**Hand-over note: automatic grinder for turret press tools**

I visited a sheet-metal subcontractor who runs turret punch presses. Blunt punches and dies wait for the toolroom's surface grinder, and faces come back burnt or out of true. They want a floor-standing automatic grinding machine for the end faces of turret punches and dies. It would stand beside the presses, and the press operator would use it. Our dealers expect about 180 machines a year. It is a middle-priced product: cost matters, but a machine that spoils tools won't sell.

**Work**
- Dies of 25.4, 47.6, 88.9, 125.4 and 158.7 mm diameter, 30 mm high when new, ground down to 25 mm.
- Punches up to 225 mm long; tools up to 20 kg.
- Flat faces, and punch faces with a single slope of up to 8 degrees.
- Ground face flat within 0.02 mm.
- The operator clamps the tool, enters its rough height and the stock to remove, and presses start. Nothing is set by eye. Five minutes a tool at most.

**Place and supply**
- Floor space 900 mm wide and 1000 mm deep, height 2100 mm, with everything that sticks out.
- At most 800 kg ready for work. The hall crane moves it, coolant drained, in one lift.
- 400 V three-phase with neutral, 50 Hz, 16 A.

**Coolant**
- Wet grinding with at least 25 litres in circulation. Spray and grit must stay away from the electrics.

**Safety**
- EN ISO 16089 and EN 60204-1.
- The grinding space is closed during work and can't be opened until the wheel has stopped, even after a power cut. A service technician must still be able to free it.
- If the guard closes by itself, it may press on a hand with no more than 75 N.

---

## What the tools ask of the machine

The largest die is 158.7 mm across and only 30 mm high; the longest punch is 225 mm. So the wheel needs a long vertical travel and must also come down close to the work holder. I take these load cases:

- **Grinding:** 300 N upward on the wheel. A 2.2 kW motor at 2870 rpm gives 7.3 N·m, so the drag at 70 mm radius is about 105 N at full load.
- **Chuck:** 700 N downward, which is 300 N of grinding plus a 40 kg tool, twice the brief's weight.
- **Lifting:** 800 kg on two points.

## Getting one flat face from a wheel smaller than the die

| Choice | Taken | Alternative | Why it loses |
|---|---|---|---|
| Grinding motion | 150 mm cup wheel over a turning chuck | Cup wheel over a reciprocating table | To clear a 158.7 die it needs about 309 mm of stroke, and a cross feed too, as the wheel is narrower than the die. That is two slideways under the spray. |
| Table drive | Gearbox behind the table, toothed belt | Worm gearbox on the table's axis | Its 18 mm hollow shaft would block the 65 mm bore that long punches and coolant need. |
| Guard drive | Actuator lifts, weight closes | Actuator fixed to the guard | It could push down with its full 150 N; the limit is 75 N. |

The wheel's axis lies 70 mm behind the table's. Its 10 mm rim therefore crosses the table's centre, and one turn of the table brings the whole face under it. Rim speed is π × 0.150 × 2870/60 = 22.5 m/s. The table turns at 1370/30/2 = 23 rpm.

## Holding thin dies and long punches

A 200 mm three-jaw chuck holds everything. The two large dies sit on the jaws' second step, 24 mm above the chuck's face. The three small ones go into slit rings that bring them to the same height. One approach height then serves all five.

For sloped punches the chuck's plate swings between two cheeks on 8 mm pivots. An M10 screw lifts it, 185 mm from the pivots, so one turn gives about 0.46 degrees. A locked second screw brings it back to level. Read off the scale alone, every slope would be set by eye. So for each whole degree up to 8 there is a hardened gauge block that goes over the button under this second screw, and the plate is let down on it. The edge of the screw's point lies 175.25 mm from the pivots and 15 mm below them, so the 8-degree block lifts it by 175.25 × sin 8° + 15 × (1 − cos 8°) = 24.5 mm. With its 4 mm rim the block needs 28.5 mm to go in, and the plate raised to 10 degrees leaves 30.7 mm. The blocks are kept beside the slit rings, behind the front door. If one pivot carried the 700 N and about 210 N of chuck and plate, its shear stress would be 910/50 = 18 MPa.

## Feeding by thousandths

The head runs on two size 25 rails with four carriages, driven by a 25 x 5 ball screw. The 2.39 N·m servo gives 2.39 × 2π/0.005 × 0.9 = 2700 N, against a head of about 650 N. Travel is 250 mm, or 17 s at 15 mm/s. A rise in the wheel motor's power shows first contact, so nobody sets the height by eye.

The column is a welded box, 300 x 175 mm, with a 20 mm front plate. Grinding bends it with 300 N × 352 mm = 106 N·m. With a second moment of about 60 × 10⁶ mm⁴, that raises the wheel by less than 0.002 mm even at the top of travel. Carriages, deck and bearings add to this, so flatness has to be tested.

The wheel's arbor sits directly on the motor's shaft. This saves a spindle and a belt, but the ground face then depends on the motor's own bearings.

## Keeping water, hands and wiring apart

A welded partition divides the cabinet: tank and table drive in front, electrics behind. Pan, liners, bellows and guard enclose the cut. The closed guard's drip lip reaches 15 mm below the pan's rim. Coolant goes to an outside nozzle and, through a gutter in the wheel's back, into the cup.

The guard weighs about 4.8 kg with its fittings, so it closes with about 47 N. Its fork only rests on the actuator's slider and can be lifted off a hand at any height. A spring shoots the lock's bolt, and power is needed to draw it. The wheel brake's standstill contact must close first. Without power, a long hexagon key reaches the lock's release through two 10 mm holes.

## Materials and processes at 180 a year

This volume suits laser-cut, bent, welded and machined parts. A cast column would damp better, but it would tie every change to a pattern.

| Pieces | Material | Process and what it asks |
|---|---|---|
| Base, deck, column | S235 | Sawn or cut, welded, stress-relieved; seats machined after welding |
| Slide plate, shelf, gussets | S235 | Cut, welded; motor and seal seats bored in line afterwards |
| Cabinet, housing, hood, head covers | DC01, mostly 2 mm | Laser-cut, bent, painted; inner bend radius equals thickness |
| Pan, guard, liners, tank, skirts | 304, mostly 1.5 mm | Laser-cut, bent or rolled, welded |
| Spindle, carrier, arbor, chuck plate | C45 | Turned or milled; mating seats cut in one holding where possible |
| Gauge blocks | C45 | Turned, hardened; top ground to its height above the socket's floor |
| Rail beds | S235 | Milled on the finished column |
| Worktop | Plywood, 25 mm | Routed, edged, sealed |

Bought: chuck, CBN wheel with its body to order, motors, gearbox, pulleys, belt, bearings, seals, rails, ball screw, guard actuator and lock, pumps, bellows, drag chain and electrical devices.

## Order of assembly

1. Weld, machine and paint the base.
2. Raise the table cartridge from below, then the gear motor with its belt already looped on.
3. Bolt on the column with rails, screw and servo.
4. Fit worktop, pan, table plate and chuck. Grind one shim under the cheeks and set the level screw until the chuck runs true.
5. Hang the slide; fit motor, wheel and covers.
6. Lower the housing, then hang the finished hood and guard on it.
7. Fit electrics, tank and doors; test interlocks, earthing and leaks, and grind a sample.

## Check against the brief

| Target | Verdict |
|---|---|
| Five die sizes | Met: two directly, three in rings |
| Dies down to 25 mm | Met: 16 mm with a new wheel, 20 mm with its 4 mm layer worn away |
| Punches 225 mm long | Met for the wheel's travel: 266 mm between jaw seat and raised wheel; missed for loading upright, as the guard opens 76 mm too little; to be tested with the higher guard |
| Tools of 20 kg | Met: laid out for 40 kg |
| Slope of 8 degrees | Met: 10 degrees |
| Flat within 0.02 mm | To be tested |
| Nothing set by eye | Height: provided for by the power signal, to be tested. Slope: missed. Gauge blocks set its angle at each whole degree, but a slope between these is read off a scale, and the operator turns the punch to the slope by eye. Slopes in use between whole degrees need blocks of their own, and a stop must set the punch's turn in the chuck; how it finds the slope's direction on each punch has to be worked out. Changing the blocks takes time from the five minutes |
| Five minutes a tool | To be tested |
| 900 x 1000 x 2100 mm | Met: about 785 x 881 x 1894 mm with hooks, keys, switch and the screws on the roof; 1894 + 76 = 1970 mm high with the higher guard |
| 800 kg | Met on estimate: 633 kg budgeted with coolant, about 709 kg when the pieces and the 33 kg of coolant are added up; the taller hood and housing have to be added to the sum, and the machine weighed |
| One lift | To be tested. For a straight pull, 3924 N × 154.5 mm on a 15 x 85 mm section, plus direct pull, gives 37 MPa in each arm; the column's cap, welds and screws need a proof lift |
| 25 litres | Met: 33 litres |
| Spray kept from the electrics | Separate rooms; to be tested |
| 16 A | Met while grinding: 4.6 + 1.1 + 0.4 + 5 = 11.1 A on the busiest phase; the brake's 10 A for about a second, in place of the wheel's 4.6 A, would make 16.5 A. A 16 A breaker carries 1.13 × 16 = 18 A for an hour, so it should hold. Starting the wheel direct on line takes more, usually about 7 × 4.6 = 32 A, so its run-up time has to be worked out and set against the breaker's curve; both to be tested |
| Guard closes with 75 N at most | Met for its resting weight, about 47 N; the force on impact is to be measured |
| Locked until standstill, with a release for service | Provided for; to be tested |
| Both standards | To be assessed on the first machine |
| Middle price | Not costed; the parts and the work have to be priced at 180 a year before release |

**Weak spots, of which I accept only the third**
- The raised guard leaves 149 mm above the jaws. Taller punches must be tipped in under its edge. With 20 kg in hand that can crush fingers, so the guard must rise at least 225 − 149 = 76 mm higher, which takes longer rails, a longer actuator and, to keep this out of the opening, a hood and housing as much taller; the room for hands under the hood has to be worked out.
- At the bottom of travel the wheel passes only 4 mm above the jaws when the chuck is level. Tilted by 8 degrees, the highest jaw stands 149 × sin 8° + 122 × cos 8° = 142 mm above the pivots, and the wheel comes down to 126 mm, so it can strike the jaw. A switch must tell the controller of the tilt, so that it stops the wheel higher.
- To change the wheel motor, the hood has to be unplugged and lifted off.
- The piece-by-piece mass is well above the budget, which has to be drawn up anew with the taller hood and housing; added weight needs watching.

The model below still has the low guard and hood, no stop for the punch's turn and no switch for the tilt, and I won't release it until all of these are put right.

design.py (build123d, millimetres) builds the pieces and their assembly, and ends with product, the parts list, where each made piece names the folder of its shop programs. Its other words: bodies: what moves as one, the first standing still; joins: how the copies of a body hold; joints: a tree, each at 0 in the pose drawn; flexible: thin and springy; stops: copies that meet at the end of a range; loops: pins that close a linkage; couples: gears, screws, belts and cables; followers: pushed along until they touch; cables: drawn only; order: each copy with the way it comes from, and how far; show: about six seconds of the product at work; along: threaded on before the wire is fixed; slings: cloth or cord fast to two bodies; in_place: wound, tied or threaded where it sits; yearly: how many are made in a year; spec: the ratings, loads, sizes and flows of such a product; drives: what moves each axis; tools: tool points with their payload; unit: two parts of one bought reducer or screw; harnesses: wires and cables with their ends, holds and runs, cut to length; fills: oil, gas, sand, potting or vacuum in a vessel, not drawn. Part 1 of 8:

FILE: design.py
"""Automatic grinder for turret press punches and dies: a cup wheel on a vertical slide over a rotary chuck."""

import math

from build123d import *


# x = 0 is the machine's middle, y = 0 the cabinet's front and z = 0 the floor.


def grid(us, vs):
    """Every pair of the two rows of coordinates."""
    return [(u, v) for u in us for v in vs]


def both(u):
    return (-u, u)


def about(centre, size):
    """The two ends of a size that lies about a centre."""
    return (centre - size / 2, centre + size / 2)


def row(count, pitch, centre=0):
    return [centre + (k - (count - 1) / 2) * pitch for k in range(count)]


def ring(circle, count, start=0):
    """Places on a bolt circle."""
    turns = [math.radians(start + 360 * k / count) for k in range(count)]
    return [(circle / 2 * math.cos(a), circle / 2 * math.sin(a)) for a in turns]


# ---- Threads and sheet
PITCH = {3: 0.5, 4: 0.7, 5: 0.8, 6: 1, 8: 1.25, 10: 1.5, 12: 1.75, 16: 2, 20: 2.5}
CORE = {3: 2.5, 4: 3.3, 5: 4.2, 6: 5, 8: 6.8, 10: 8.5, 12: 10.2, 16: 14, 20: 17.5}
CLEAR = {3: 3.4, 4: 4.5, 5: 5.5, 6: 6.6, 8: 9, 10: 11, 16: 17.5}
COUNTERBORE = {5: (10, 5.5), 6: (11, 6.5), 8: (15, 9), 10: (18, 11)}
CLINCH_HOLE, CLINCH_BODY = 5.4, (7.9, 2)  # self-clinching nut M4
G_QUARTER, G_THREE_QUARTERS = 13.16, 26.44  # ISO 228 pipe threads
SKIN = 2  # painted sheet; every bend's inner radius is one thickness
INOX = 1.5  # stainless sheet

# ---- Cabinet, feet and worktop
CAB_W, CAB_Z, CAB_TOP = 650, 105, 995
CAB_D = 760
CAB_H = CAB_TOP - SKIN - CAB_Z
CAB_RETURN = 30  # the front and back wrap this far round the posts
FOOT_X, FOOT_Y, FOOT_D, FOOT_THREAD = 278, 47, 96, 20
FOOT_H, FOOT_NUT_Z, FOOT_TOP = 34, 50, 140
TOP_W, TOP_T, TOP_OVERHANG, TOP_CORNER = 760, 25, 60, 15
TOP_Z = CAB_TOP + TOP_T
EDGE_BAND = 1.5  # the lipping round the board
WELL_W, WELL_Y = 410, 15  # opening for the pan
BAY_W, BAY_Y = 550, (440, 712)  # opening for the column, cables and hose
TOP_SCREWS = grid(both(240), (80, 200))
WOOD_PILOT, WOOD_DEPTH = 3, 18
HOOK_W, HOOK_Y = 55, (8, 255)
HOOK_PATH = [(-40, 0), (0, 0), (7, -17), (7, -26), (2.5, -33), (12, -42), (23, -31)]  # from the worktop's lower right edge
HOOK_SCREWS = grid([-14], both(16))

# ---- Base frame
TUBE, TUBE_WALL, TUBE_R, TUBE_VENT = 50, 5, 8, 5
FRAME_W, FRAME_D = CAB_W - 2 * SKIN, CAB_D - 2 * SKIN
FOOT_BLOCK = 80
DECK_Z, DECK_T = 910, 38
DECK_TOP = DECK_Z + DECK_T
FLOOR_Z, FLOOR_T, FLOOR_SETBACK = CAB_Z + TUBE, 3, 24
FLOOR_TOP = FLOOR_Z + FLOOR_T
POST_L = DECK_Z - TUBE - FLOOR_Z
PARTITION_Y, PARTITION_LAP = 500, 20
POST_X = (FRAME_W - TUBE) / 2
POST_Y = (SKIN + TUBE / 2, PARTITION_Y + SKIN + TUBE / 2, CAB_D - SKIN - TUBE / 2)
CABLE_HOLES, CABLE_HOLE_D = grid(both(238), [650]), 60
TRANSIT_D, TRANSIT_H, TRANSIT_SEAT = 72, 25, 20  # the split seals in these holes
HOSE_HOLE, HOSE_HOLE_D, BUSH_WALL = (245, 470), 30, 2
DRIVER_HOLE_D = 20  # under each worktop screw
PILLAR_D, FRONT_PILLARS = 25, grid(both(225), [30])  # they carry the cabinet's top; six more take the housing's screws
DECK_EYES = grid(both(170), [233]) + grid(both(238), POST_Y[1:2])  # eye bolts M16 lift the welded base, through the opening in its top

# ---- Doors: sizes from the middle of the opening's outer face
DOOR_W, DOOR_H, DOOR_DEEP, DOOR_GAP = 527, 624, 19, 3
OPENING_W, OPENING_H = DOOR_W + 2 * DOOR_GAP, DOOR_H + 2 * DOOR_GAP
DOOR_Z, SERVICE_DOOR_Z = 471, 1455
PIVOT_X, PIVOT_Y, PIVOT_D, PIVOT_PLAY = 252.5, 11, 6, 0.2
HINGE_Z, ARM_T, LUG_T, LUG_R = both(240), 8, 5, 7
PIN_PLAY, PIN_TIP, PIN_CLIP = 0.05, 3.5, (4, 9, 0.7)  # loose pins with a groove; its clip DIN 6799
HINGE_GRIP, STAY_GRIP = ARM_T + LUG_T + 0.5, SKIN + LUG_T + 0.5
DOOR_SWING = 100
LOCK_X, LOCK_Z, LOCK_W, LOCK_H = -215, -2, 28, 88
LOCK_CUT, LOCK_AXIS = (22, 70), 18  # cut-out; the spindle lies above the lock's middle
LOCK_BARREL, LOCK_RISE = -38, 13  # below the spindle; the lever's face before the door
STOP_X, STOP_Z, STOP_W, LINTEL_END = -270, 301, 17, 240  # the rebate behind the door
LINTEL_W, LINTEL_T, JAMB_X, JAMB_T = 18, 3, POST_X - TUBE / 2, 6
FOAM_W, FOAM_T, FOAM_SQUEEZE = 12, 3, 1
BULB_W, BULB_H, CORNER_PAD_T = 10, 13, 18  # the seal at the hinged edge
STOP_FACE = DOOR_DEEP + FOAM_T - FOAM_SQUEEZE
STOP_BACK = STOP_FACE + SKIN
FOAM_X, FOAM_Y, FOAM_Z = STOP_X + 2 * SKIN, (STOP_FACE - FOAM_T, STOP_FACE), STOP_Z + FOAM_W
CHECK_AT, CHECK_Z, CHECK_L, CHECK_W, CHECK_PLAY = (132, 38), 296, 220, 16, 0.4  # the stay that checks the door's swing

# ---- Tongue switches on the tank and service doors
INTERLOCK_W, INTERLOCK_L, INTERLOCK_ENTRY = 31, 96, 12
INTERLOCK_AT, INTERLOCK_Z = (STOP_X + STOP_W, 56), (260, -100)  # the middle of the upper edge of their backs
INTERLOCK_SCREWS, INTERLOCK_SHEET = grid(both(10), [-33]), 4
TONGUE_W, TONGUE_T, TONGUE_Y, TONGUE_Z = 16, 3, (-45.5, 6), -14
TONGUE_SCREWS, TONGUE_LUG_W = grid([INTERLOCK_W / 2], (-39.5, -27.5)), 20

# ---- Rear housing and hood
HOUSING_Y, HOUSING_TOP, MOUTH_W = 245, 1890, 384
HOUSING_H = HOUSING_TOP - SKIN - TOP_Z
MOUTH_RETURN = 45
SOLE_W, SOLE_T, SOLE_L = 40, 5, 490  # flat bars that bolt the housing down
SOLE_X, SOLE_Y = FRAME_W / 2 - SOLE_W / 2, (HOUSING_Y + CAB_D) / 2
SOLE_HOLES = row(3, 185)
HOUSING_SCREWS = grid(both(SOLE_X), [SOLE_Y + v for v in SOLE_HOLES])
SPACER_D, SPACER_HOLE = 15, 16  # steel sleeves take these screws' force through the worktop
HATCH_OPENING, HATCH_Y, HATCH_LAP = (200, 210), 456, 20  # slings reach the lifting arms, and the servo lifts out, through the roof
HATCH_SCREWS = grid(*[both((size + HATCH_LAP) / 2) for size in HATCH_OPENING])
HOUSING_EARTH = (620, 1130)  # stud in the right wall
VENT_SLOT, VENT_SLOTS = (80, 6), grid(row(5, 100), row(4, 16, 1830))
HOOD_W, HOOD_Y, HOOD_Z = 430, -40, 1370
HOOD_H, HOOD_D = HOUSING_TOP - HOOD_Z, HOUSING_Y - HOOD_Y
HOOD_KNEE, HOOD_LEAN = 204, 60  # the front is upright to the knee, and leans back above it
HOOD_PATH = [(HOOD_D, 0), (0, 0), (0, HOOD_KNEE), (HOOD_LEAN, HOOD_H), (HOOD_D, HOOD_H)]
HOOD_IN = HOOD_W / 2 - SKIN
HOOD_POST, HOOD_POST_L, WELD_CHAMFER = 15, 460, 2.5
HOOD_SCREW_X, HOOD_SCREW_Z = HOOD_IN - HOOD_POST / 2, row(3, 200, HOOD_H / 2)
KEYHOLE_D, KEYHOLE_RISE = 11, 12  # the hood is hung up by its two top screws
CONSOLE_Y, CONSOLE_H = 19, 300  # wall that keeps the switches and their wires from the guard

# ---- Control panel: sizes from the middle of its face
PANEL_W, PANEL_H, PANEL_T = 426, 202, 2
PANEL_Z = HOOD_Z + 102
PANEL_SCREWS = grid(row(3, 206.5), both(94))
PANEL_WINDOW = (398, 172)  # in the hood
SCREEN_AT, SCREEN_FRAME, SCREEN_CUT = (-97.5, -3.5), (200, 146), (192, 138)
SCREEN_GLASS, SCREEN_RISE = (156, 90), 6
SCREEN_BACK, SCREEN_CLAMP_T, SCREEN_SCREWS = 39, 1.5, grid(both(80), both(60))
KEY_EYE, KEY_RING = 36, 18  # the key's hole before the panel; its ring
DEVICE_X, DEVICE_Z, DEVICE_HOLE = row(4, 49.5, 105.5), (38, -41), 22.3  # IEC 60947-5-1, 22 mm
BEZEL_D, BEZEL_H, BEZEL_BORE, BEZEL_FLOOR, DEVICE_THREAD = 29.5, 11, 23, 3, 22
BUTTON_TRAVEL, STOP_TRAVEL, SELECTOR_TURN = 4, 5, 70
TOWER_X, TOWER_Y, TOWER_Z, TOWER_D = 251, 70, 1566, 46
TOWER_BASE, TOWER_SEGMENT, TOWER_CAP = 37, 59, 12
TOWER_FOOT_Z, TOWER_FOOT_T = -54, 4  # middle of its wall foot, below the lamp's base
TOWER_SCREWS = grid(both(24), [TOWER_FOOT_Z])

# ---- Lifting guard
GUARD_W, GUARD_Y, GUARD_D, GUARD_Z = 390, 25, 218, 1296
GUARD_LIP, GUARD_LIP_ANGLE = 13, 45
GUARD_H, GUARD_TRAVEL = 374, 280
EAR_Y, EAR_H = (60, 150), 484  # from the guard's front and lower edge
GUIDE_Y, GUIDE_Z = 135, (1690, 1760)  # miniature rail 12 and its carriages
GUIDE_H, GUIDE_BLOCK_L, GUIDE_HOLES = 13, 35, grid(both(10), both(7.5))
GUIDE_OVERRUN = 0.5
GUIDE_L = GUIDE_Z[1] - GUIDE_Z[0] + GUIDE_BLOCK_L + GUARD_TRAVEL + round(2 * GUIDE_OVERRUN)
GUIDE_MID = (sum(GUIDE_Z) - GUARD_TRAVEL) / 2
GUIDE_SCREWS = row(15, 25)
GUIDE_RAIL = dict(width=12, height=8, waist=10, hole=3.5, head=6, seat=3.5)
BUMPER_D = 10
BUMPER_Z = both((GUIDE_L + BUMPER_D) / 2)
STRIP_W, STRIP_T, STRIP_L = 20, HOOD_IN - GUARD_W / 2 - GUIDE_H, 414
ACTUATOR_Y, ACTUATOR_TOP, ACTUATOR_L, TRACK_W = 60, 1880, 480, 30  # track actuator
ACTUATOR_HEAD, ACTUATOR_BOLTS = (40, 56), grid([0], (-14, -44))  # width and height of its gear head
SLIDER_Z, SLIDER_W, SLIDER_H = 1740, 50, 40  # the guard only rests on its slider
BEAM_W, BEAM_T = 40, 6  # the flat bar that the actuator hangs from
CLEVIS_T, CLEVIS_W, CLEVIS_GAP, CLEVIS_HOLE = 3, 30, ACTUATOR_HEAD[0] + 0.1, 6.4
FORK_W, FORK_H, FORK_REACH, FORK_PLAY = 60, 270, 45, 2
GUARD_FLAG, GUARD_FLAG_AT = (10, 25), (100, 1766)  # thickness and square; y and z
SENSOR_HOLE, SENSOR_NOSE, SENSOR_GAP, SENSOR_SHEET = 12.5, 8, 1, 3  # inductive sensors M12
GUARD_SENSOR_X = -GUARD_W / 2 + INOX + GUARD_FLAG[0] + SENSOR_GAP + SENSOR_NOSE
HANGER_W, HANGER_FLANGE, HANGER_TAB = 40, 30, 80
KEEPER_Z, KEEPER_H, KEEPER_HOLE, KEEPER_SCREWS = 1722, 56, 14, grid([0], both(19))  # the guard lock's bolt enters it
BOLT_D, BOLT_L, BOLT_STROKE, BOLT_GAP = 10, 30, 10, 2
BOLT_X, BOLT_Z = INOX - GUARD_W / 2 + GUARD_FLAG[0] + BOLT_GAP, KEEPER_Z - GUARD_TRAVEL
GUARD_LOCK, GUARD_LOCK_SCREWS, LOCK_CABLE_D = (HANGER_W - 2 * SENSOR_SHEET, 40, 120), (38, 75), 6.3  # its screws lie this far behind its nose
RELEASE_HOLE = 10  # a long hexagon key reaches the lock's release through the hood's right cheek and the shut guard

# ---- Chuck: plain back 200, with recess 165 and three M10 on 180 from behind
TABLE_Y = 245
CHUCK_D, CHUCK_H, CHUCK_Z, CHUCK_BORE = 200, 75, 1025, 65
CHUCK_RECESS, CHUCK_SCREWS = 165, ring(180, 3)
CHUCK_THREAD = 18  # depth of its tapped holes
CHUCK_TURN = -71  # the first jaw's direction
JAW_W, JAW_SLOT, JAW_STEP, JAW_RISE, JAW_IN, JAW_TRAVEL = 22, 24, 28, 12, 5, (-3, 28)
PINION_D, PINION_Z, PINION_L = 27, 30, 30

# ---- Tilt fixture for punches with a sheared face: x runs from the table's axis along the first jaw
TILT_SCREW_X, TILT_SCREW_Z = 125, 1049  # the underside of its head
TILT, TILT_SCREW_L, TILT_FEED = 10, 50, 32  # the angle, and how far the screw goes in to give it
CHUCK_PLATE_W, CHUCK_PLATE_T, CHUCK_SPIGOT_H = 204, 22, 4
CHUCK_PLATE_Z = CHUCK_Z - CHUCK_PLATE_T
TILT_X, TILT_Z, TILT_CLAMP_X = -60, CHUCK_Z - CHUCK_PLATE_T / 2, 0  # pivots and clamping screws
TRUNNION_D, TRUNNION_L, TRUNNION_THREAD, TRUNNION_PILOT = 8, 25, 11, 9  # shoulder screws ISO 7379, M6; the shoulder sits this deep in the plate
REST_D, REST_H, REST_PIN = 16, 5, 8  # hardened rest button DIN 6321 A
TABLE_D, TABLE_T, TABLE_TOP = 272, 18, TILT_SCREW_Z - TILT_SCREW_L - REST_H
TABLE_Z = TABLE_TOP - TABLE_T
CHEEK_X, CHEEK_T, CHEEK_H, CHEEK_PLAY = (-70, 40), 15, 40, 0.04
SHIM_T = 2  # fitting strips under the cheeks
CHEEK_Z = TABLE_TOP + SHIM_T
CHEEK_Y, CHEEK_SCREW_X = (CHUCK_PLATE_W + CHEEK_T) / 2 + CHEEK_PLAY, (-45, 17)
CHEEK_DOWEL, CHEEK_DOWEL_X, CHEEK_DOWEL_SEAT = (6, 30), (-30, 32), 14
LEVEL_AT, LEVEL_SCREW_L = (118, -25), 30  # the locked screw that carries the plate when level
SCALE_AT, SCALE_W, SCALE_H, SCALE_FOOT, SCALE_SCREWS = (112, 55), 24, 42, 20, grid([-13], both(6))
TICK_W, TICK_DEPTH, TICK_L = 0.2, 0.3, (4, 7, 11)  # at each half, whole and fifth degree

# ---- Holders for thick turret dies A, B and C. They raise these to the jaws' second step, where D and E sit.
DIE_HOLDERS = {"Die holder A": (25.4, 70, 18), "Die holder B": (47.6, 80, 40), "Die holder C": (88.9, 115, 80)}  # die, outside, bore
HOLDER_H, HOLDER_PLAY, HOLDER_SLIT, HOLDER_HINGE = 2 * JAW_RISE, 0.06, 6, 6
LEDGE_W, LEDGE_L, LEDGE_RIM, LEDGE_AT, HOLDER_Y = 130, 310, 20, (250, 470), (-112, -24, 88)  # they are kept behind the front door

# ---- Gauge blocks that go under the level screw, one for each whole degree of slope. They stand beside the smallest die holder.
SLOPE_BLOCKS = [f"{degrees} degree block" for degrees in ("One", "Two", "Three", "Four", "Five", "Six", "Seven", "Eight")]
SLOPE_BLOCK_D, SLOPE_BLOCK_SOCKET, SLOPE_BLOCK_AT = 20, 4, grid(both(49), row(4, 22, -105))
LEVEL_POINT = 5.5  # the flat point of a set screw M8

# ---- Rotary table
TABLE_BEARING = (100, 150, 20)  # crossed roller bearing
BEARING_Z, BEARING_RACE = 935, 125
BEARING_TOP = BEARING_Z + TABLE_BEARING[2]
CARRIER_D, CARRIER_FLANGE, CARRIER_FLANGE_T, CARRIER_BORE = 190, 245, 18, 134
CARRIER_SCREWS = ring(220, 6, 30)
CARRIER_SEAT = (250, 1)  # spot face under the deck
CARRIER_Z = DECK_Z + CARRIER_SEAT[1]
GREASE_TURN, GREASE_R, GREASE_Z = 240, 84, -10  # the drilling from the nipple to the bearing's outer ring
UNDERCUT, THREAD_RELIEF = (3, 0.5), (4, 1.5)  # width and depth, at shoulders that seat and behind the locknut's thread
SLIP = 0.04  # a pilot is this much under its bore
CAP_D, CAP_T, CAP_SCREWS = 188, 16, ring(170, 6, 30)
CAP_PILOT, CAP_GAP = 3, 0.3  # the cap stands clear of the carrier, so that its screws press the bearing
CARRIER_TOP = BEARING_TOP + CAP_PILOT - CAP_GAP
TABLE_SEAL = (120, 140, 12)
PILOT_D, PILOT_H, SPINDLE_SCREWS = 80, 5, ring(100, 6)
HUB_D, SLEEVE_D = 95, 116
PULLEY_Z, PULLEY_W = 820, 36
TABLE_KEY, TABLE_KEY_DEPTH = (12, 8, 28), (5, 3.3)  # DIN 6885; depth in shaft and hub
TABLE_NUT, TABLE_NUT_PITCH = (90, 120, 18), 2  # KMK18
NOSE_D, NOSE_Z, THREAD_Z, HUB_Z = 72, PULLEY_Z - 38, PULLEY_Z - 20, PULLEY_Z + 2
SKIRT_BORE, SKIRT_Z, SKIRT_H, SKIRT_SCREW_Z = TABLE_D + 0.3, 960, 32, TABLE_Z + TABLE_T / 2
SKIRT_SCREW_TURNS = (60, 180, 300)
INDEX_X, INDEX_Z, INDEX_TURN = -93, 870, 220  # a screw's head on the sleeve passes the index sensor shortly before the setting position
INDEX_TOP, INDEX_W, INDEX_FOOT, INDEX_SCREWS = CARRIER_Z - CARRIER_FLANGE_T, 40, 27, grid([-18], both(12))
INDEX_REACH, INDEX_NOTCH = -INDEX_X - SLEEVE_D / 2 - 8 - 1.5, 16  # the sensor ends 1.5 short of that head

# ---- Table drive: worm box 040 and a toothed belt 8M
BELT_PITCH, BELT_W, BELT_TEETH, BELT_LAND, BELT_BACK = 8, 30, 90, 0.69, 1.55
TABLE_TEETH, GEAR_TEETH, GROOVE_DEPTH, GROOVE_W, TOOTH_TIP_R = 56, 28, 3.6, 5.6, 0.8
BELT_CENTRES = 188.6
GEAR_Y, GEAR_RATIO = TABLE_Y + BELT_CENTRES, 30
GEAR_Z = PULLEY_Z - 14  # the gearbox's upper side face
GEAR_SPIGOT, GEAR_SCREWS = 60, ring(75, 4, 45)
GEAR_BORE, GEAR_HUB, GEAR_HALF, GEAR_CENTRES, GEAR_FLANGE = 18, 78, 36.5, 40, 70
GEAR_FLANGE_T, GEAR_PROUD = 8, GEAR_HUB / 2 - GEAR_HALF
GEAR_SEAT_D, GEAR_COLLAR_D = 20, 26
GEAR_KEY, GEAR_KEY_DEPTH = (6, 6, 28), (3.5, 2.8)
GEAR_KEY_Z = (GEAR_Z - GEAR_HALF, PULLEY_Z + PULLEY_W / 2)
CRADLE_W, CRADLE_SPAN, CRADLE_D, CRADLE_T, CRADLE_WEB_T = 116, 250, 100, 5, 3
CRADLE_SCREWS, CRADLE_SLOT = grid(both(88), both(28)), 19
JACKS, JACK_BLOCK, JACK_LUG, JACK_GAP, JACK_L = grid(both(112), [DECK_Z - 18]), (25, 16, 30), (24, 24), 18, 45  # screws that tension the belt
CRADLE_FRONT = GEAR_Y - CRADLE_D / 2
BELT_GUARD_W, BELT_GUARD_Y, BELT_GUARD_TOP, BELT_MOUTH = 170, (-83, 93), 890, (130, PULLEY_Z - 2)
TUNNEL_Y, TUNNEL_Z, TUNNEL_TOP, TUNNEL_EAR, TUNNEL_SCREWS = (-92, 47), GEAR_Z + 3, 882, (22, 25), grid(both(39), [860])
TUNNEL_LIP, TUNNEL_WALL_Z, TUNNEL_FLOOR_END = 10, PULLEY_Z + 3, -CRADLE_D / 2 - 1
CRADLE_WINDOW = (both(28), (22, 72))  # fingers lift the belt over the small pulley through it
CLIP_GROOVE, CLIP_LAND = (1.3, 0.5), 3.2  # DIN 471: the groove's width and depth; the shaft beyond it
MOTOR_71 = dict(flange=105, flange_t=11, circle=85, hole=6, spigot=70, spigot_h=2.5, neck=105, shaft=14, shaft_l=30, key=(5, 2, 20), tap=5, body=138, length=213, box_top=112, box=94)  # IEC 71 B14
MOTOR_90 = dict(flange=200, flange_t=11, circle=165, hole=12, spigot=130, spigot_h=3.5, neck=137, shaft=24, shaft_l=50, key=(8, 3, 40), tap=8, body=174, length=283, box_top=134, box=98)  # IEC 90 B5

# ---- Wheel head: x and y from the wheel's axis
WHEEL_D, WHEEL_RIM, WHEEL_Z = 150, 10, 1182
WHEEL_Y = TABLE_Y + (WHEEL_D - WHEEL_RIM) / 2  # the middle of the rim crosses the table's axis
WHEEL_H, WHEEL_BACK, WHEEL_BORE, WHEEL_LAYER = 35, 10, 50.8, 4
WHEEL_TOP = WHEEL_Z + WHEEL_H
HEAD_W, HEAD_FRONT, HEAD_Z = 314, -130, 1232
HEAD_BACK, HEAD_H = 135, 328
SLIDE_W, SLIDE_T, SLIDE_H = HEAD_W - 2 * SKIN, 25, 263
SLIDE_NOTCH = (110, 34, 12)  # it passes the servo's plate at the top of the stroke
SHELF_TOP = HEAD_Z + SLIDE_T
SLIDE_TOP, SLIDE_Y = SHELF_TOP + SLIDE_H, WHEEL_Y + HEAD_BACK
GUSSET_X, GUSSET_T, GUSSET_L, GUSSET_H, GUSSET_TOE = 143, 12, 210, 245, 25
GUSSET_WINDOW = ((-135, -25), (12, 42))
HEAD_FRONT_SCREWS = grid(row(3, 107), [10])
HEAD_SIDE_SCREWS = grid([HEAD_BACK - SLIDE_T / 2], (100, 260))
COVER_W, COVER_H, COVER_T, COVER_Z = 255, 272, 1.5, 168  # its middle above the head's underside
COVER_SCREWS, COVER_WINDOW = grid(row(4, 81), both(130)), (224, 240)
SPLASH_W, SPLASH_BACK = 310, 95
SPLASH_DROPS = (82, 82, 33, 127)  # left, right, front, back
SPLASH_SCREWS = grid(both(125), (-100, 65))
SHROUD_D, SHROUD_WALL, SHROUD_H = 165, 2, 32
ARBOR_SEAL, ARBOR_HOLE, ARBOR_FLANGE, ARBOR_FLANGE_T = (45, 62, 8), 50, 80, 6
ARBOR_KEYWAY, WHEEL_PLAY = 3.3, 0.03
SLINGER_D, SLINGER_H, SLINGER_SEAT = 90, 6, 47
CLAMP_T, CLAMP_RELIEF, WHEEL_WASHER = 13, (56, 1), (8.4, 13, 0.8)
DRIVE_PIN, DRIVE_PINS, ARBOR_SCREW_Z, ARBOR_SCREW_L = (5, 20), ring(38, 2), -4.5, 12  # pins key the clamp plate to the arbor; a set screw keeps that on the shaft
SPANNER_HOLE, SPANNER_HOLES = (6, 8), ring(60, 2, 90)  # a pin spanner holds the spindle here
GUTTER_R, PORT_X, GALLERY_Z, GALLERY_END, JET_D = 51, 122, 12.5, 46, 5  # coolant ways in the shelf
NOZZLE_DROP, NOZZLE_LINK, NOZZLE_BORE, NOZZLE_TURNS = 20, 15, 5, (-95, -100, -105, -110, -120, -135, -155, -175)  # its links' directions round the shroud

# ---- Feed axis and column
FEED = (-42, 208)
SCREW_D, SCREW_LEAD, JOURNAL_D = 25, 5, 20
RAIL_X, RAIL_Z, RAIL_L, BLOCK_H, BLOCK_L = 100, 1460, 540, 40, 84  # rail 25, square blocks
FEED_RAIL = dict(width=23, height=22, waist=17, hole=7, head=11, seat=13)
RAIL_SCREWS, BLOCK_HOLES = row(9, 60), grid(both(17.5), both(17.5))
BLOCKS = grid(both(RAIL_X), (1292, 1475))
BLOCK_SCREWS = [(x + u, z + v) for x, z in BLOCKS for u, v in BLOCK_HOLES]
RAIL_Y, RAIL_TOP = SLIDE_Y + BLOCK_H, RAIL_Z + RAIL_L / 2
BAR_W, BAR_T, PAD_W, PAD_H, PAD_T = 40, 35, 100, 50, 10
DATUM_H = 4  # the shoulder that the right rail is pushed against
COLUMN_Y, COLUMN_W, COLUMN_D, COLUMN_TOP = RAIL_Y + BAR_T, 300, 175, 1700
FACE_T, SIDE_T, BACK_T, RIB_T, COLUMN_CAP_T = 20, 12, 10, 10, 18
RIB_Z, RIB_HOLE = (1240, 1450), 80
PLINTH_W, PLINTH_Y, PLINTH_T = 400, (-45, 185), 28
COLUMN_Z = DECK_TOP + PLINTH_T
COLUMN_H = COLUMN_TOP - COLUMN_CAP_T - COLUMN_Z
COLUMN_SCREWS, COLUMN_DOWELS, DOWEL_D = grid(both(176), row(3, 85, 70)), [(-176, 28), (176, 112)], 12
SUPPORT_AXIS, SUPPORT_EAR = 34, 50  # BK20 and BF20
SCREW_Y = COLUMN_Y - PAD_T - SUPPORT_AXIS
NUT_Z, NUT_D, NUT_L, NUT_FLANGE_T = 1305, 40, 41, 10  # ball nut 25
NUT_SCREWS = [p for p in ring(51, 8) if abs(p[0]) > 1]
NUT_BLOCK_W, NUT_BLOCK_H, NUT_BLOCK_BACK = 96, 40, 29
NUT_BLOCK_SCREWS = grid(both(37), (10, 30))
BUFFER_H, OVERTRAVEL = 30, 1
FIXED_Z = NUT_Z + NUT_L + FEED[1] + OVERTRAVEL + BUFFER_H  # the fixed support's underside
FIXED_L, FIXED_INNER, FIXED_HOLES = 35, 47, grid(both(35), both(9.5))
FREE_L, FREE_BEARING_D, FREE_BEARING, FREE_HOLES = 26, 42, 12, grid(both(35), [0])
FREE_Z = NUT_Z - NUT_FLANGE_T + FEED[0] - OVERTRAVEL - BUFFER_H - FREE_L / 2
SHOULDER_Z = FIXED_Z - 2
THREAD_L = SHOULDER_Z - FREE_Z - FREE_BEARING / 2
JOURNAL_L, DRIVE_END, CIRCLIP_T = 61, (17, 25), 1.2
COUPLING_Z, COUPLING_L = 1647, 59
COUPLING_SEAT, COUPLING_SCREWS = 6, grid([-17], (12, COUPLING_L - 12))
SERVO_PLATE_W, SERVO_PLATE_Y, SERVO_PLATE_T = 90, (-45, 135), 20
SERVO_Z = COLUMN_TOP + SERVO_PLATE_T
SERVO_SPIGOT, SERVO_SHAFT, SERVO_FLANGE_T, SERVO_SCREWS = 70, 19, 8, ring(90, 4, 45)  # servo flange 80
SERVO_PLATE_SCREWS = grid(both(30), (78, 120))
COLUMN_EYE = (0, 130)  # for the bare column
LIFT_X, LIFT_T, LIFT_ROOT, LIFT_KNEE = 62, 15, (2, 87), 42  # two arms on the column carry the whole machine
LIFT_EYE, LIFT_HOLE, LIFT_R = (415, 1850), 20, 32  # for shackles of 2 t, plumb over the centre of mass
BELLOWS_W, BELLOWS_Y, BELLOWS_D, BELLOWS_WALL, BELLOWS_FOLDS = 322, 440, 13, 1.5, 16
BELLOWS_Z, BELLOWS_FLANGE = 1110, 2
BELLOWS_SCREWS = grid(both(110), [434])
FLAG_X, FLAG_Z, FLAG_SIZE, FLAG_SCREWS = -133.5, 1345, (15, 28, 40), both(10)
FEED_SENSORS = grid([468], (1283, 1545, 1573))  # lower limit, home, upper limit
SERVICE_Y, SERVICE_Z, SERVICE_NOTCH = (455, 724), (1040, 1600), (75, 200)
SERVICE_SCREWS = grid((570, 670), (1060, 1580))
OILER_AT, OILER_BRACKET_T, OILER_HOLES = (614, 1150), 3, grid(both(98.5), [160])
MANIFOLD_X, MANIFOLD_L, MANIFOLD_H, MANIFOLD_HOLES = 108, 88, 16, both(37)
METER_X, METER_H, OIL_UNION_H, OIL_BORE = row(3, 22), 20, 12, 2.5  # metering units; the inlet's plain union
CHAIN_X, CHAIN_W, CHAIN_T, CHAIN_R, CHAIN_LINK, CHAIN_END = 205, 73, 35, 75, 46, 40
CHAIN_WALL, CHAIN_ARM_T, CHAIN_BRACKET_T, CHAIN_BRACKET_H = 5, 6, 6, 50
CHAIN_Y = SLIDE_Y + CHAIN_ARM_T + 1 + CHAIN_T / 2 + CHAIN_R  # middle of the loop
CHAIN_BACK = CHAIN_Y + CHAIN_R + CHAIN_T / 2
CHAIN_Z = SLIDE_TOP - CHAIN_END - CHAIN_LINK
CHAIN_TOP = SLIDE_TOP + 2 * CHAIN_LINK  # its fixed end
CHAIN_HOLES = grid(about(CHAIN_X, 36), [-CHAIN_END / 2])
CHAIN_LANES = (-20, 0, 19)  # oil line, motor cable and coolant hose
RELIEF_Z, RELIEF_H = 55, 16  # their clamps stand above the chain's ends
RELIEF_SCREWS = grid(about(CHAIN_X, 62), [RELIEF_Z])
CHAIN_ARM_SCREWS = grid([142], (-38, -12))
CHAIN_BRACKET_SCREWS = grid([CHAIN_BACK + 30], (-38, -12))

# ---- Chamber and coolant
LINER_X, LINER_STEP = BELLOWS_W / 2 + 2, 300
LINER_Y, LINER_Z = (252, BELLOWS_Y + BELLOWS_D + 1), (1005, 1420)
LINER_SCREWS = grid([275], row(3, 135, 1180))
APRON_W, APRON_Y = 2 * (LINER_X - 1), 422
APRON_Z, APRON_TAB_H = 1005, 30
APRON_LIP_Y, APRON_LIP_H, APRON_DRAINS, APRON_DRAIN_D = (457, 482), 14, grid(both(RAIL_X), [464]), 8
APRON_SCREW_Z = BELLOWS_Z + 18
PAN_W, PAN_Y, PAN_H = 406, (17, 478), TOP_Z - DECK_TOP
PAN_SCREWS = grid(both(140), (50, 390))
PAN_WASHER, SEALANT_H = (6.7, 11, 1), 6  # bonded seals under its screws; the bead round its rim
COLLAR_D, COLLAR_H = 195, 24
SPOUT_AT, SPOUT_D, SPOUT_L, SPOUT_HOLE = (140, 115), 40, 90, 50
TANK_W, TANK_D, TANK_H, TANK_Y = 460, 410, 210, 265
BAFFLE_X, BAFFLE_H = -75, 140
GAUGE_AT, GAUGE_BOLTS, GAUGE_HOLE, GAUGE_THREAD = (-150, 110), grid([0], both(63.5)), 10.5, 21
BUNG_AT, BUNG_D, BUNG_L, BUNG_THREAD, BUNG_SEAL = (150, 20), 28, 15, (16, 1.5), (16.7, 24, 1.5)
COCK_L, COCK_TAIL, COCK_BALL, COCK_STEM = 22, (13, 14), 14, 6  # the drain cock
LID_T, LID_RIM = 2, 18
LID_TOP = FLOOR_TOP + TANK_H + LID_T
BASKET_AT, BASKET_W, BASKET_D, BASKET_H, BASKET_RIM = (65, 190), 240, 230, 30, 15
BASKET_HOLE, BASKET_PITCH, BASKET_HANDLE, BASKET_GRIP = 6, 20, 44, (90, 24)
PUMP_AT, PUMP_CUT, PUMP_SCREWS = (-150, 390), 100, ring(115, 4, 45)
PUMP_FLANGE_T, PUMP_REACH, PUMP_PORT_Z, PUMP_INLET_Z, VALVE_L, TAIL_L = 10, 70, 29, -170, 48, 25
TANK_GUIDE, TANK_LEAD_IN, TANK_STOP_L = (20, 10, 400), (12, 40), 200
DRAIN_D, DRAIN_WALL, DRAIN_Z = 80, 2, (LID_TOP + 65, NOSE_Z + 10)
HOSE_TOP, HOSE_END, HOSE_WALL = 900, DRAIN_Z[0], 4  # the basket lifts out under both drains
STAY_W, STAY_T, STAY_Y, STAY_DROP = 100, 4, (65, 110, 300), 140
STAY_SCREWS = grid(both(30), [82])

# ---- Electrical room: sizes from the middle of the mounting plate, seen from behind
BOARD_W, BOARD_V, BOARD_T, BOSS_D, BOSS_L = 470, (-300, 290), 4, 16, 11.5
BOARD_Y = PARTITION_Y + SKIN + BOSS_L + BOARD_T
BOARD_SCREWS = grid(both(185), (-252, 280))
DIN_L, DIN_SHORT, DIN_U, DIN_V, DIN_SCREWS = 420, 340, -188, (225, 20, -200), (20, 165, 310)  # EN 60715, 35 x 7.5; from their left ends
DUCT_W, DUCT_H, DUCT_L, DUCT_U, DUCT_V, RISER_U, RISER_L = 40, 100, 420, 16, (160, -115, -280), -215, 580
DUCT_SILL, DUCT_SCREWS, RISER_SCREWS = 24, both(170), row(3, 250)
DRIVE_AT, DRIVE_H, DRIVE_D, DRIVE_SCREWS = (192, 20), 144, 180, grid(both(29), both(78))
DRIVE_TERMINALS = (45, DRIVE_H, DRIVE_D, (9, 3))
POLE, WIRE_Z = 5.2, 35  # pitch of the terminals; height of the wires above the plate
WAYS = {n: (n * POLE, 48, 42, (n, n), round(7.3 * n), "grey", f"rail terminals 2.5 mm2 24 A, {n}-way") for n in (2, 3, 4, 8, 12)}
# Each rail's row: name, count, width, height, depth, terminals above and below, grams, colour, what is bought
DIN_ROWS = [
    [("Earth block", 1, 7 * POLE, 48, 42, (7, 7), 70, "#8fb62a", "rail earth terminals 2.5 mm2, 7-way"),
     ("Four-way block", 3, *WAYS[4]),
     ("Three-way block", 1, *WAYS[3]),
     ("Four-way block", 1, *WAYS[4]),
     ("Twelve-way block", 1, *WAYS[12]),
     ("Two-way block", 1, *WAYS[2]),
     ("Eight-way block", 1, *WAYS[8]),
     ("Three-way block", 6, *WAYS[3]),
     ("Four-way block", 2, *WAYS[4]),
     ("Three-way block", 1, *WAYS[3])],
    [("Signal fuse", 1, 6.2, 72, 50, (1, 1), 18, "black", "rail fuse terminal with fuse 5 x 20, T 2 A"),
     ("Load fuse", 1, 6.2, 72, 50, (1, 1), 18, "black", "rail fuse terminal with fuse 5 x 20, T 4 A"),
     ("Interface relay", 4, 6.2, 90, 76, (3, 2), 29, "green", "interface relay 24 V 6 A, changeover"),
     ("Safety relay", 1, 22.5, 100, 115, (7, 4), 193, "yellow", "safety relay 24 V, two channels, three contacts"),
     ("Timed safety relay", 1, 22.5, 100, 115, (7, 5), 235, "yellow", "safety relay 24 V, two channels, two instant contacts and two that open after 2 s"),
     ("Wheel brake", 1, 45, 100, 115, (6, 5), 450, "light grey", "DC injection motor brake module 400 V 10 A, control supply 24 V, with start interlock and safe standstill contact"),
     ("Power transducer", 1, 22.5, 100, 115, (2, 2), 130, "light grey", "rail active power transducer, three-phase 400 V 5 A, self-powered, output 0 to 10 V"),
     ("Power supply", 1, 40, 125, 113, (4, 3), 432, "dark grey", "rail power supply 230 V to 24 V 5 A 120 W"),
     ("Controller", 1, 110, 100, 70, (16, 10), 420, "dark grey", "compact PLC with pulse output, 14 inputs, 10 outputs, 2 analogue inputs, 24 V"),
     ("Signal module", 1, 22.5, 100, 70, (4, 4), 110, "dark grey", "PLC extension, 4 inputs, 4 relay outputs, 24 V")],
    [("Main breaker", 1, 53.4, 85, 68, (3, 3), 300, "white", "circuit breaker 3-pole C16 400 V"),
     ("Branch breaker", 2, 17.8, 85, 68, (1, 1), 100, "white", "circuit breaker 1-pole C6 230 V"),
     ("Wheel breaker", 1, 45, 89, 78, (3, 3), 260, "light grey", "motor protection breaker 3-pole 4 to 6.3 A 400 V"),
     ("Pump breaker", 1, 45, 89, 78, (3, 3), 260, "light grey", "motor protection breaker 3-pole 0.4 to 0.63 A 400 V"),
     ("Table breaker", 1, 45, 89, 78, (3, 3), 260, "light grey", "motor protection breaker 3-pole 1 to 1.6 A 400 V"),
     ("Contactor", 4, 45, 58, 73, (5, 5), 130, "dark grey", "contactor 3-pole 9 A with 1 NC, coil 24 V DC")],
]
DEVICES = {name: sizes[:4] for devices in DIN_ROWS for name, _, *sizes in devices}
END_STOP_W, DIN_H, DIN_T, DUCT_WALL, DRIVE_FOOT_T = 8, 7.5, 1, 1.5, 4
SWITCH_AT, SWITCH_SCREWS, SWITCH_HOLE, SWITCH_PLATE_T = (-170, 823), grid(both(24), both(24)), 12, 4  # heights from the floor
GLAND_AT, MOTOR_GLANDS, GLAND_HOLE = (-40, 823), grid((124, 86), [800]), 20.2
SUPPLY_D, MOTOR_CABLE_D, WHEEL_CABLE_D, SERVO_CABLES_D = 10.6, 7, 8, 14.8
INTERLOCK_GLAND, INTERLOCK_CABLE_D = (-254, 560), 6.4  # where the tank door's cable passes the partition
INDEX_GLAND, INDEX_GLAND_HOLE, SENSOR_CABLE_D = (-240, 835), 12.2, 4.3  # and that of the table's index sensor
HOSE_D, TAIL_BORE, OIL_LINE_D, LOOM_D, EARTH_WIRE_D = 13, 8, 4, 19.5, 3.7
TRANSITS = {  # what passes each seal in the deck: diameter and place
    "Left cable seal": {"loom": (LOOM_D, (7, -10)), "servo": (SERVO_CABLES_D, (-9, 11))},
    "Right cable seal": {"wheel": (WHEEL_CABLE_D, (0, -2)), "earth": (EARTH_WIRE_D, (10, -16)), "door": (INTERLOCK_CABLE_D, (-12, 14))},
}
EARTH_AT, MOUNT_H = (175, 800), 5  # earth stud on the partition; height of a cable tie's mount
LOOM_X, LOOM_Y, POWER_Y, HOSE_X, HOSE_Y, TIE_PITCH = -85, 480, 690, 240, 520, 150  # where the lines run under the roof and up the walls
HOOD_PLUG_AT, HOOD_LINK_AT, HOOD_SAFETY_AT = [(-305, y, 1640) for y in (LOOM_Y, 435, 520)]  # the plug pairs at which the hood comes off, inside the service door
PANEL_PLUG_AT, SERVICE_LOOP = (-45, 7, 1550), 340  # the control panel's plug; it and the data plug come far out of the window
POST_EARTH, DOOR_EARTH = (38, 149), (205, 40)  # the studs of a door's strap, from the middle of its opening
FAN_Y, FAN_RISE, FAN_CUT = 630, 200, 124  # the fan lies this far under the side's middle, the outlet as far above


# ======== Features. A place across an axis is (y, z) for X, (x, z) for Y and (x, y) for Z.

CUT = Mode.SUBTRACT
WAY = {"X": Vector(1, 0, 0), "Y": Vector(0, 1, 0), "Z": Vector(0, 0, 1)}
ORIGIN = [(0, 0)]


def shift(places, u=0, v=0):
    return [(a + u, b + v) for a, b in places]


def point(axis, level, place):
    u, v = place
    return Vector({"X": (level, u, v), "Y": (u, level, v), "Z": (u, v, level)}[axis])


def across(axis, level):
    """The sketch plane across an axis."""
    return {"X": Plane.YZ.offset(level), "Y": Plane.XZ.offset(-level), "Z": Plane.XY.offset(level)}[axis]


def prism(sketch, axis, span, mode=Mode.ADD):
    """Extrudes a sketch between two levels of an axis."""
    extrude(across(axis, min(span)) * sketch, amount=max(span) - min(span), dir=WAY[axis], mode=mode)


def outline(corners, radius=0):
    with BuildSketch(mode=Mode.PRIVATE) as sketch:
        with BuildLine():
            Polyline(*corners, close=True)
        make_face()
        if radius:
            fillet(sketch.vertices(), radius)
    return sketch.sketch


def oblong(us, vs, radius=0):
    return outline([(us[0], vs[0]), (us[1], vs[0]), (us[1], vs[1]), (us[0], vs[1])], radius)


def slots(length, width, places=ORIGIN, turn=0):
    with BuildSketch(mode=Mode.PRIVATE) as sketch:
        with Locations(*places):
            SlotOverall(length, width, rotation=turn)
    return sketch.sketch


def hexagon(flats):
    return outline(ring(flats / math.cos(math.pi / 6), 6))


def folded(path, thickness):
    """Section of a bent sheet: one face follows the path's corners, and the metal lies to the left of it."""
    corners = [Vector(*p) for p in path]
    ways = [(b - a).normalized() for a, b in zip(corners, corners[1:])]
    lefts = [Vector(-w.Y, w.X) for w in ways]
    others = [c + (a + b) * (thickness / (1 + a.dot(b))) for c, a, b in zip(corners, lefts[:1] + lefts, lefts + lefts[-1:])]
    bends = [(o, c) if a.cross(b).Z > 0 else (c, o) for c, o, a, b in zip(corners[1:], others[1:], ways, ways[1:])]
    with BuildSketch(mode=Mode.PRIVATE) as sketch:
        add(outline(corners + others[::-1]))
        for inner, outer in bends:
            fillet(sketch.vertices().sort_by_distance(inner)[0], thickness)
            fillet(sketch.vertices().sort_by_distance(outer)[0], 2 * thickness)
    return sketch.sketch


def channel(width, left, right, thickness):
    """Section of a sheet bent to a U, with its outer bottom face on v = 0."""
    return folded([(-width / 2, left), (-width / 2, 0), (width / 2, 0), (width / 2, right)], thickness)


def hat(width, height, span, thickness):
    """Section of a U whose legs turn outward at the top."""
    rim = height - thickness
    return folded([(-span / 2, rim), (-width / 2, rim), (-width / 2, 0), (width / 2, 0), (width / 2, rim), (span / 2, rim)], thickness)


def block(xs, ys, zs, mode=Mode.ADD):
    with Locations((sum(xs) / 2, sum(ys) / 2, sum(zs) / 2)):
        Box(*(abs(b - a) for a, b in (xs, ys, zs)), mode=mode)


def boss(d, axis, span, places=ORIGIN, mode=Mode.ADD):
    with Locations(*[Plane(point(axis, sum(span) / 2, p), z_dir=WAY[axis]).location for p in places]):
        Cylinder(d / 2, abs(span[1] - span[0]), mode=mode)


def drill(d, axis, span, places=ORIGIN):
    boss(d, axis, span, places, CUT)


def tap(d, axis, face, depth, places=ORIGIN):
    """Blind tapped holes; the core drill runs three pitches past the thread."""
    drill(d, axis, (face, face + depth), places)
    drill(CORE[d], axis, (face, face + depth + math.copysign(3 * PITCH[d], depth)), places)


def counterbore(d, axis, span, places=ORIGIN):
    """Holes for socket screws whose heads sink into the first level of the span."""
    head, depth = COUNTERBORE[d]
    drill(CLEAR[d], axis, span, places)
    drill(head, axis, (span[0], span[0] + math.copysign(depth, span[1] - span[0])), places)


def turned(profile, mode=Mode.ADD):
    """Revolves corners (diameter, z) about Z; a third number is the corner's chamfer."""
    with BuildSketch(mode=Mode.PRIVATE) as section:
        add(outline([(d / 2, z) for d, z, *_ in profile]))
        for d, z, size in (corner for corner in profile if len(corner) == 3):
            chamfer(section.vertices().sort_by_distance((d / 2, z))[0], size)
    revolve(Plane.XZ * section.sketch, Axis.Z, mode=mode)


def groove(d, z, width, depth):
    """A groove round a shaft, from z upward or, with a negative width, downward."""
    turned([(d - 2 * depth, z), (d, z), (d, z + width), (d - 2 * depth, z + width)], CUT)


def bored(d, span, lead_in=0.5):
    """A bore along Z with a chamfer at each mouth."""
    low, high = span
    turned([(0, low), (d + 2 * lead_in, low), (d, low + lead_in), (d, high - lead_in), (d + 2 * lead_in, high), (0, high)], CUT)


def bush(bore, outside, length, edge=0):
    with BuildPart() as part:
        boss(outside, "Z", (0, length))
        drill(bore, "Z", (0, length))
        if edge:
            chamfer(part.edges().filter_by(GeomType.CIRCLE), edge)
    return part.part


def plate(xs, ys, zs):
    with BuildPart() as part:
        block(xs, ys, zs)
    return part.part


def tray(width, depth, walls, thickness):
    """A sheet on z = 0 with four walls bent up (left, right, front, back) and relieved corners."""
    left, right, front, back = walls
    bend, gap = 2 * thickness, 0.3
    with BuildPart() as part:
        prism(channel(width, left, right, thickness), "Y", both(depth / 2 - bend - gap))
        prism(channel(depth, front, back, thickness), "X", both(width / 2 - bend - gap))
        for side, height in zip((-1, 1), (left, right)):
            block((side * width / 2, side * (width / 2 - thickness)), both(depth / 2 - thickness - gap), (bend + gap, height))
        for side, height in zip((-1, 1), (front, back)):
            block(both(width / 2 - thickness - gap), (side * depth / 2, side * (depth / 2 - thickness)), (bend + gap, height))
    return part.part


def end_plate(width, height):
    """The wall that is welded into the end of a stainless U."""
    with BuildPart() as part:
        block(both(width / 2 - INOX), both(INOX / 2), (INOX, height))
        fillet(part.edges().filter_by(Axis.Y).group_by(Axis.Z)[0], INOX)
    return part.part


# ======== Base frame and cabinet


def square_tube(length):
    with BuildPart() as tube:
        with BuildSketch():
            RectangleRounded(TUBE, TUBE, TUBE_R)
            RectangleRounded(TUBE - 2 * TUBE_WALL, TUBE - 2 * TUBE_WALL, TUBE_R - TUBE_WALL, mode=CUT)
        extrude(amount=length / 2, both=True)
        drill(TUBE_VENT, "Y", both(TUBE / 2))  # lets the air out during welding
    return tube.part


def make_post():
    return square_tube(POST_L)


def make_sill_rail():
    return square_tube(FRAME_W - 2 * FOOT_BLOCK)


def make_side_rail():
    return square_tube(FRAME_D - 2 * FOOT_BLOCK)


def make_cross_rail():
    return square_tube(FRAME_W - 2 * TUBE)

def make_top_rail():
    return square_tube(FRAME_D - 2 * SKIN)


def make_foot_block():
    """About the foot's thread; the frame's corner lies toward -x, -y."""
    sides = (SKIN - FOOT_Y, SKIN - FOOT_Y + FOOT_BLOCK)
    with BuildPart() as part:
        prism(oblong(sides, sides, 3), "Z", (0, TUBE))
        drill(FOOT_THREAD, "Z", (0, TUBE))
    return part.part


def make_deck():
    through = (0, DECK_T)
    with BuildPart() as deck:
        prism(oblong(both(FRAME_W / 2), (SKIN, CAB_D - SKIN), TUBE_R), "Z", through)
        drill(CARRIER_D, "Z", through, [(0, TABLE_Y)])
        drill(CARRIER_SEAT[0], "Z", (0, CARRIER_SEAT[1]), [(0, TABLE_Y)])
        drill(SPOUT_HOLE, "Z", through, [SPOUT_AT])
        drill(CABLE_HOLE_D, "Z", through, CABLE_HOLES)
        drill(HOSE_HOLE_D, "Z", through, [HOSE_HOLE])
        drill(DRIVER_HOLE_D, "Z", through, TOP_SCREWS)
        drill(16, "Z", through, shift(COLUMN_SCREWS, 0, COLUMN_Y) + DECK_EYES)
        drill(DOWEL_D, "Z", through, shift(COLUMN_DOWELS, 0, COLUMN_Y))
        tap(6, "Z", DECK_T, -14, PAN_SCREWS)
        tap(10, "Z", CARRIER_SEAT[1], 22, shift(CARRIER_SCREWS, 0, TABLE_Y))
        tap(8, "Z", 0, 20, shift(CRADLE_SCREWS, 0, GEAR_Y))
        tap(6, "Z", 0, 14, STAY_SCREWS)
    return deck.part


def make_top_pillar():
    height = CAB_TOP - SKIN - DECK_TOP
    with BuildPart() as pillar:
        boss(PILLAR_D, "Z", (0, height))
        tap(8, "Z", height, -18)
    return pillar.part


def make_floor():
    """Its back edge is folded up as the sill that the electrics door seals on."""
    back, sill = CAB_D - STOP_FACE, DOOR_Z - STOP_Z - FLOOR_Z
    with BuildPart() as floor:
        prism(folded([(FLOOR_SETBACK, 0), (back, 0), (back, sill)], FLOOR_T), "X", both(FRAME_W / 2))
        for x, y in grid(both(POST_X), POST_Y):
            block(about(x, TUBE + 2), about(y, TUBE + 2), (0, sill), CUT)
        block((-POST_X, -LINTEL_END), (back - 5 * FLOOR_T, back), (0, sill), CUT)
    return floor.part


def make_partition():
    with BuildPart() as partition:
        block(both(FRAME_W / 2), (0, SKIN), (0, POST_L - FLOOR_T))
        block(both(JAMB_X - 0.5), (0, SKIN), (0, POST_L - FLOOR_T + PARTITION_LAP))  # it laps the cross rail, and is welded tight to it
        drill(GLAND_HOLE, "Y", (0, SKIN), shift([*MOTOR_GLANDS, INTERLOCK_GLAND], 0, -FLOOR_TOP))
        drill(INDEX_GLAND_HOLE, "Y", (0, SKIN), shift([INDEX_GLAND], 0, -FLOOR_TOP))
    return partition.part


def make_tank_guide():
    """The tank runs along its +x side; turned over, it is the right one."""
    (x, z, y), (wide, long) = [size / 2 for size in TANK_GUIDE], TANK_LEAD_IN
    with BuildPart() as guide:
        prism(outline([(-x, -y), (x - wide, -y), (x, long - y), (x, y), (-x, y)]), "Z", both(z))
    return guide.part


def make_tank_stop():
    return plate(both(TANK_STOP_L / 2), (0, TANK_GUIDE[0]), (0, TANK_GUIDE[1]))


def make_cabinet_front():
    with BuildPart() as front:
        prism(channel(CAB_W, CAB_RETURN, CAB_RETURN, SKIN), "Z", (0, CAB_H))
        prism(oblong(both(OPENING_W / 2), about(DOOR_Z - CAB_Z, OPENING_H), 2), "Y", (0, SKIN), CUT)
    return front.part


def make_cabinet_back():
    with BuildPart() as back:
        add(make_cabinet_front())
        for d, places in ((SWITCH_HOLE, [SWITCH_AT]), (CLEAR[4], shift(SWITCH_SCREWS, *SWITCH_AT)), (GLAND_HOLE, [GLAND_AT])):
            drill(d, "Y", (0, SKIN), shift(places, 0, -CAB_Z))
    return back.part


def make_cabinet_side():
    """About its middle; turned over, it has its cut-out high."""
    with BuildPart() as side:
        block(both(SKIN / 2), both(CAB_D / 2 - CAB_RETURN), both(CAB_H / 2))
        block(both(SKIN / 2), about(FAN_Y - CAB_D / 2, FAN_CUT), about(-FAN_RISE, FAN_CUT), CUT)
    return side.part


def well():
    """The opening through cabinet top and worktop."""
    half = [(WELL_W / 2, WELL_Y), (WELL_W / 2, BAY_Y[0]), (BAY_W / 2, BAY_Y[0]), (BAY_W / 2, BAY_Y[1])]
    return outline(half + [(-x, y) for x, y in half[::-1]], 5.5)


def make_cabinet_top():
    with BuildPart() as top:
        prism(oblong(both(CAB_W / 2), (0, CAB_D), 2 * SKIN), "Z", (0, SKIN))
        prism(well(), "Z", (0, SKIN), CUT)
        drill(CLEAR[4], "Z", (0, SKIN), TOP_SCREWS)
        drill(CLEAR[8], "Z", (0, SKIN), HOUSING_SCREWS)
    return top.part


def hook_screws():
    return [p for y in HOOK_Y for p in shift(HOOK_SCREWS, TOP_W / 2, y)]


def worktop_edge(inset):
    return oblong(both(TOP_W / 2 - inset), (inset - TOP_OVERHANG, CAB_D - inset), TOP_CORNER - inset)


def make_worktop():
    with BuildPart() as top:
        prism(worktop_edge(EDGE_BAND), "Z", (0, TOP_T))
        prism(well(), "Z", (0, TOP_T), CUT)
        drill(SPACER_HOLE, "Z", (0, TOP_T), HOUSING_SCREWS)
        drill(WOOD_PILOT, "Z", (0, WOOD_DEPTH), TOP_SCREWS + hook_screws())
    return top.part


def make_edge_band():
    with BuildPart() as band:
        prism(worktop_edge(0), "Z", (0, TOP_T))
        chamfer(band.edges().filter_by(Plane.XY), EDGE_BAND / 2)
        prism(worktop_edge(EDGE_BAND), "Z", (0, TOP_T), CUT)
    return band.part


def make_hook():
    with BuildPart() as hook:
        prism(folded(HOOK_PATH[::-1], SKIN), "Y", both(HOOK_W / 2))
        drill(CLEAR[4], "Z", (-SKIN, 0), HOOK_SCREWS)
    return hook.part


# ======== Doors


def make_door():
    with BuildPart() as door:
        add(tray(DOOR_W, DOOR_H, [DOOR_DEEP] * 4, SKIN), rotation=(-90, 0, 0))
        prism(oblong(about(LOCK_X, LOCK_CUT[0]), about(LOCK_Z, LOCK_CUT[1]), 5), "Y", (0, SKIN), CUT)
        for z in HINGE_Z:  # the rim clears the hinge arms
            block((PIVOT_X, DOOR_W / 2), (3 * SKIN, DOOR_DEEP), (z - ARM_T - 2, z + 2), CUT)
    return door.part
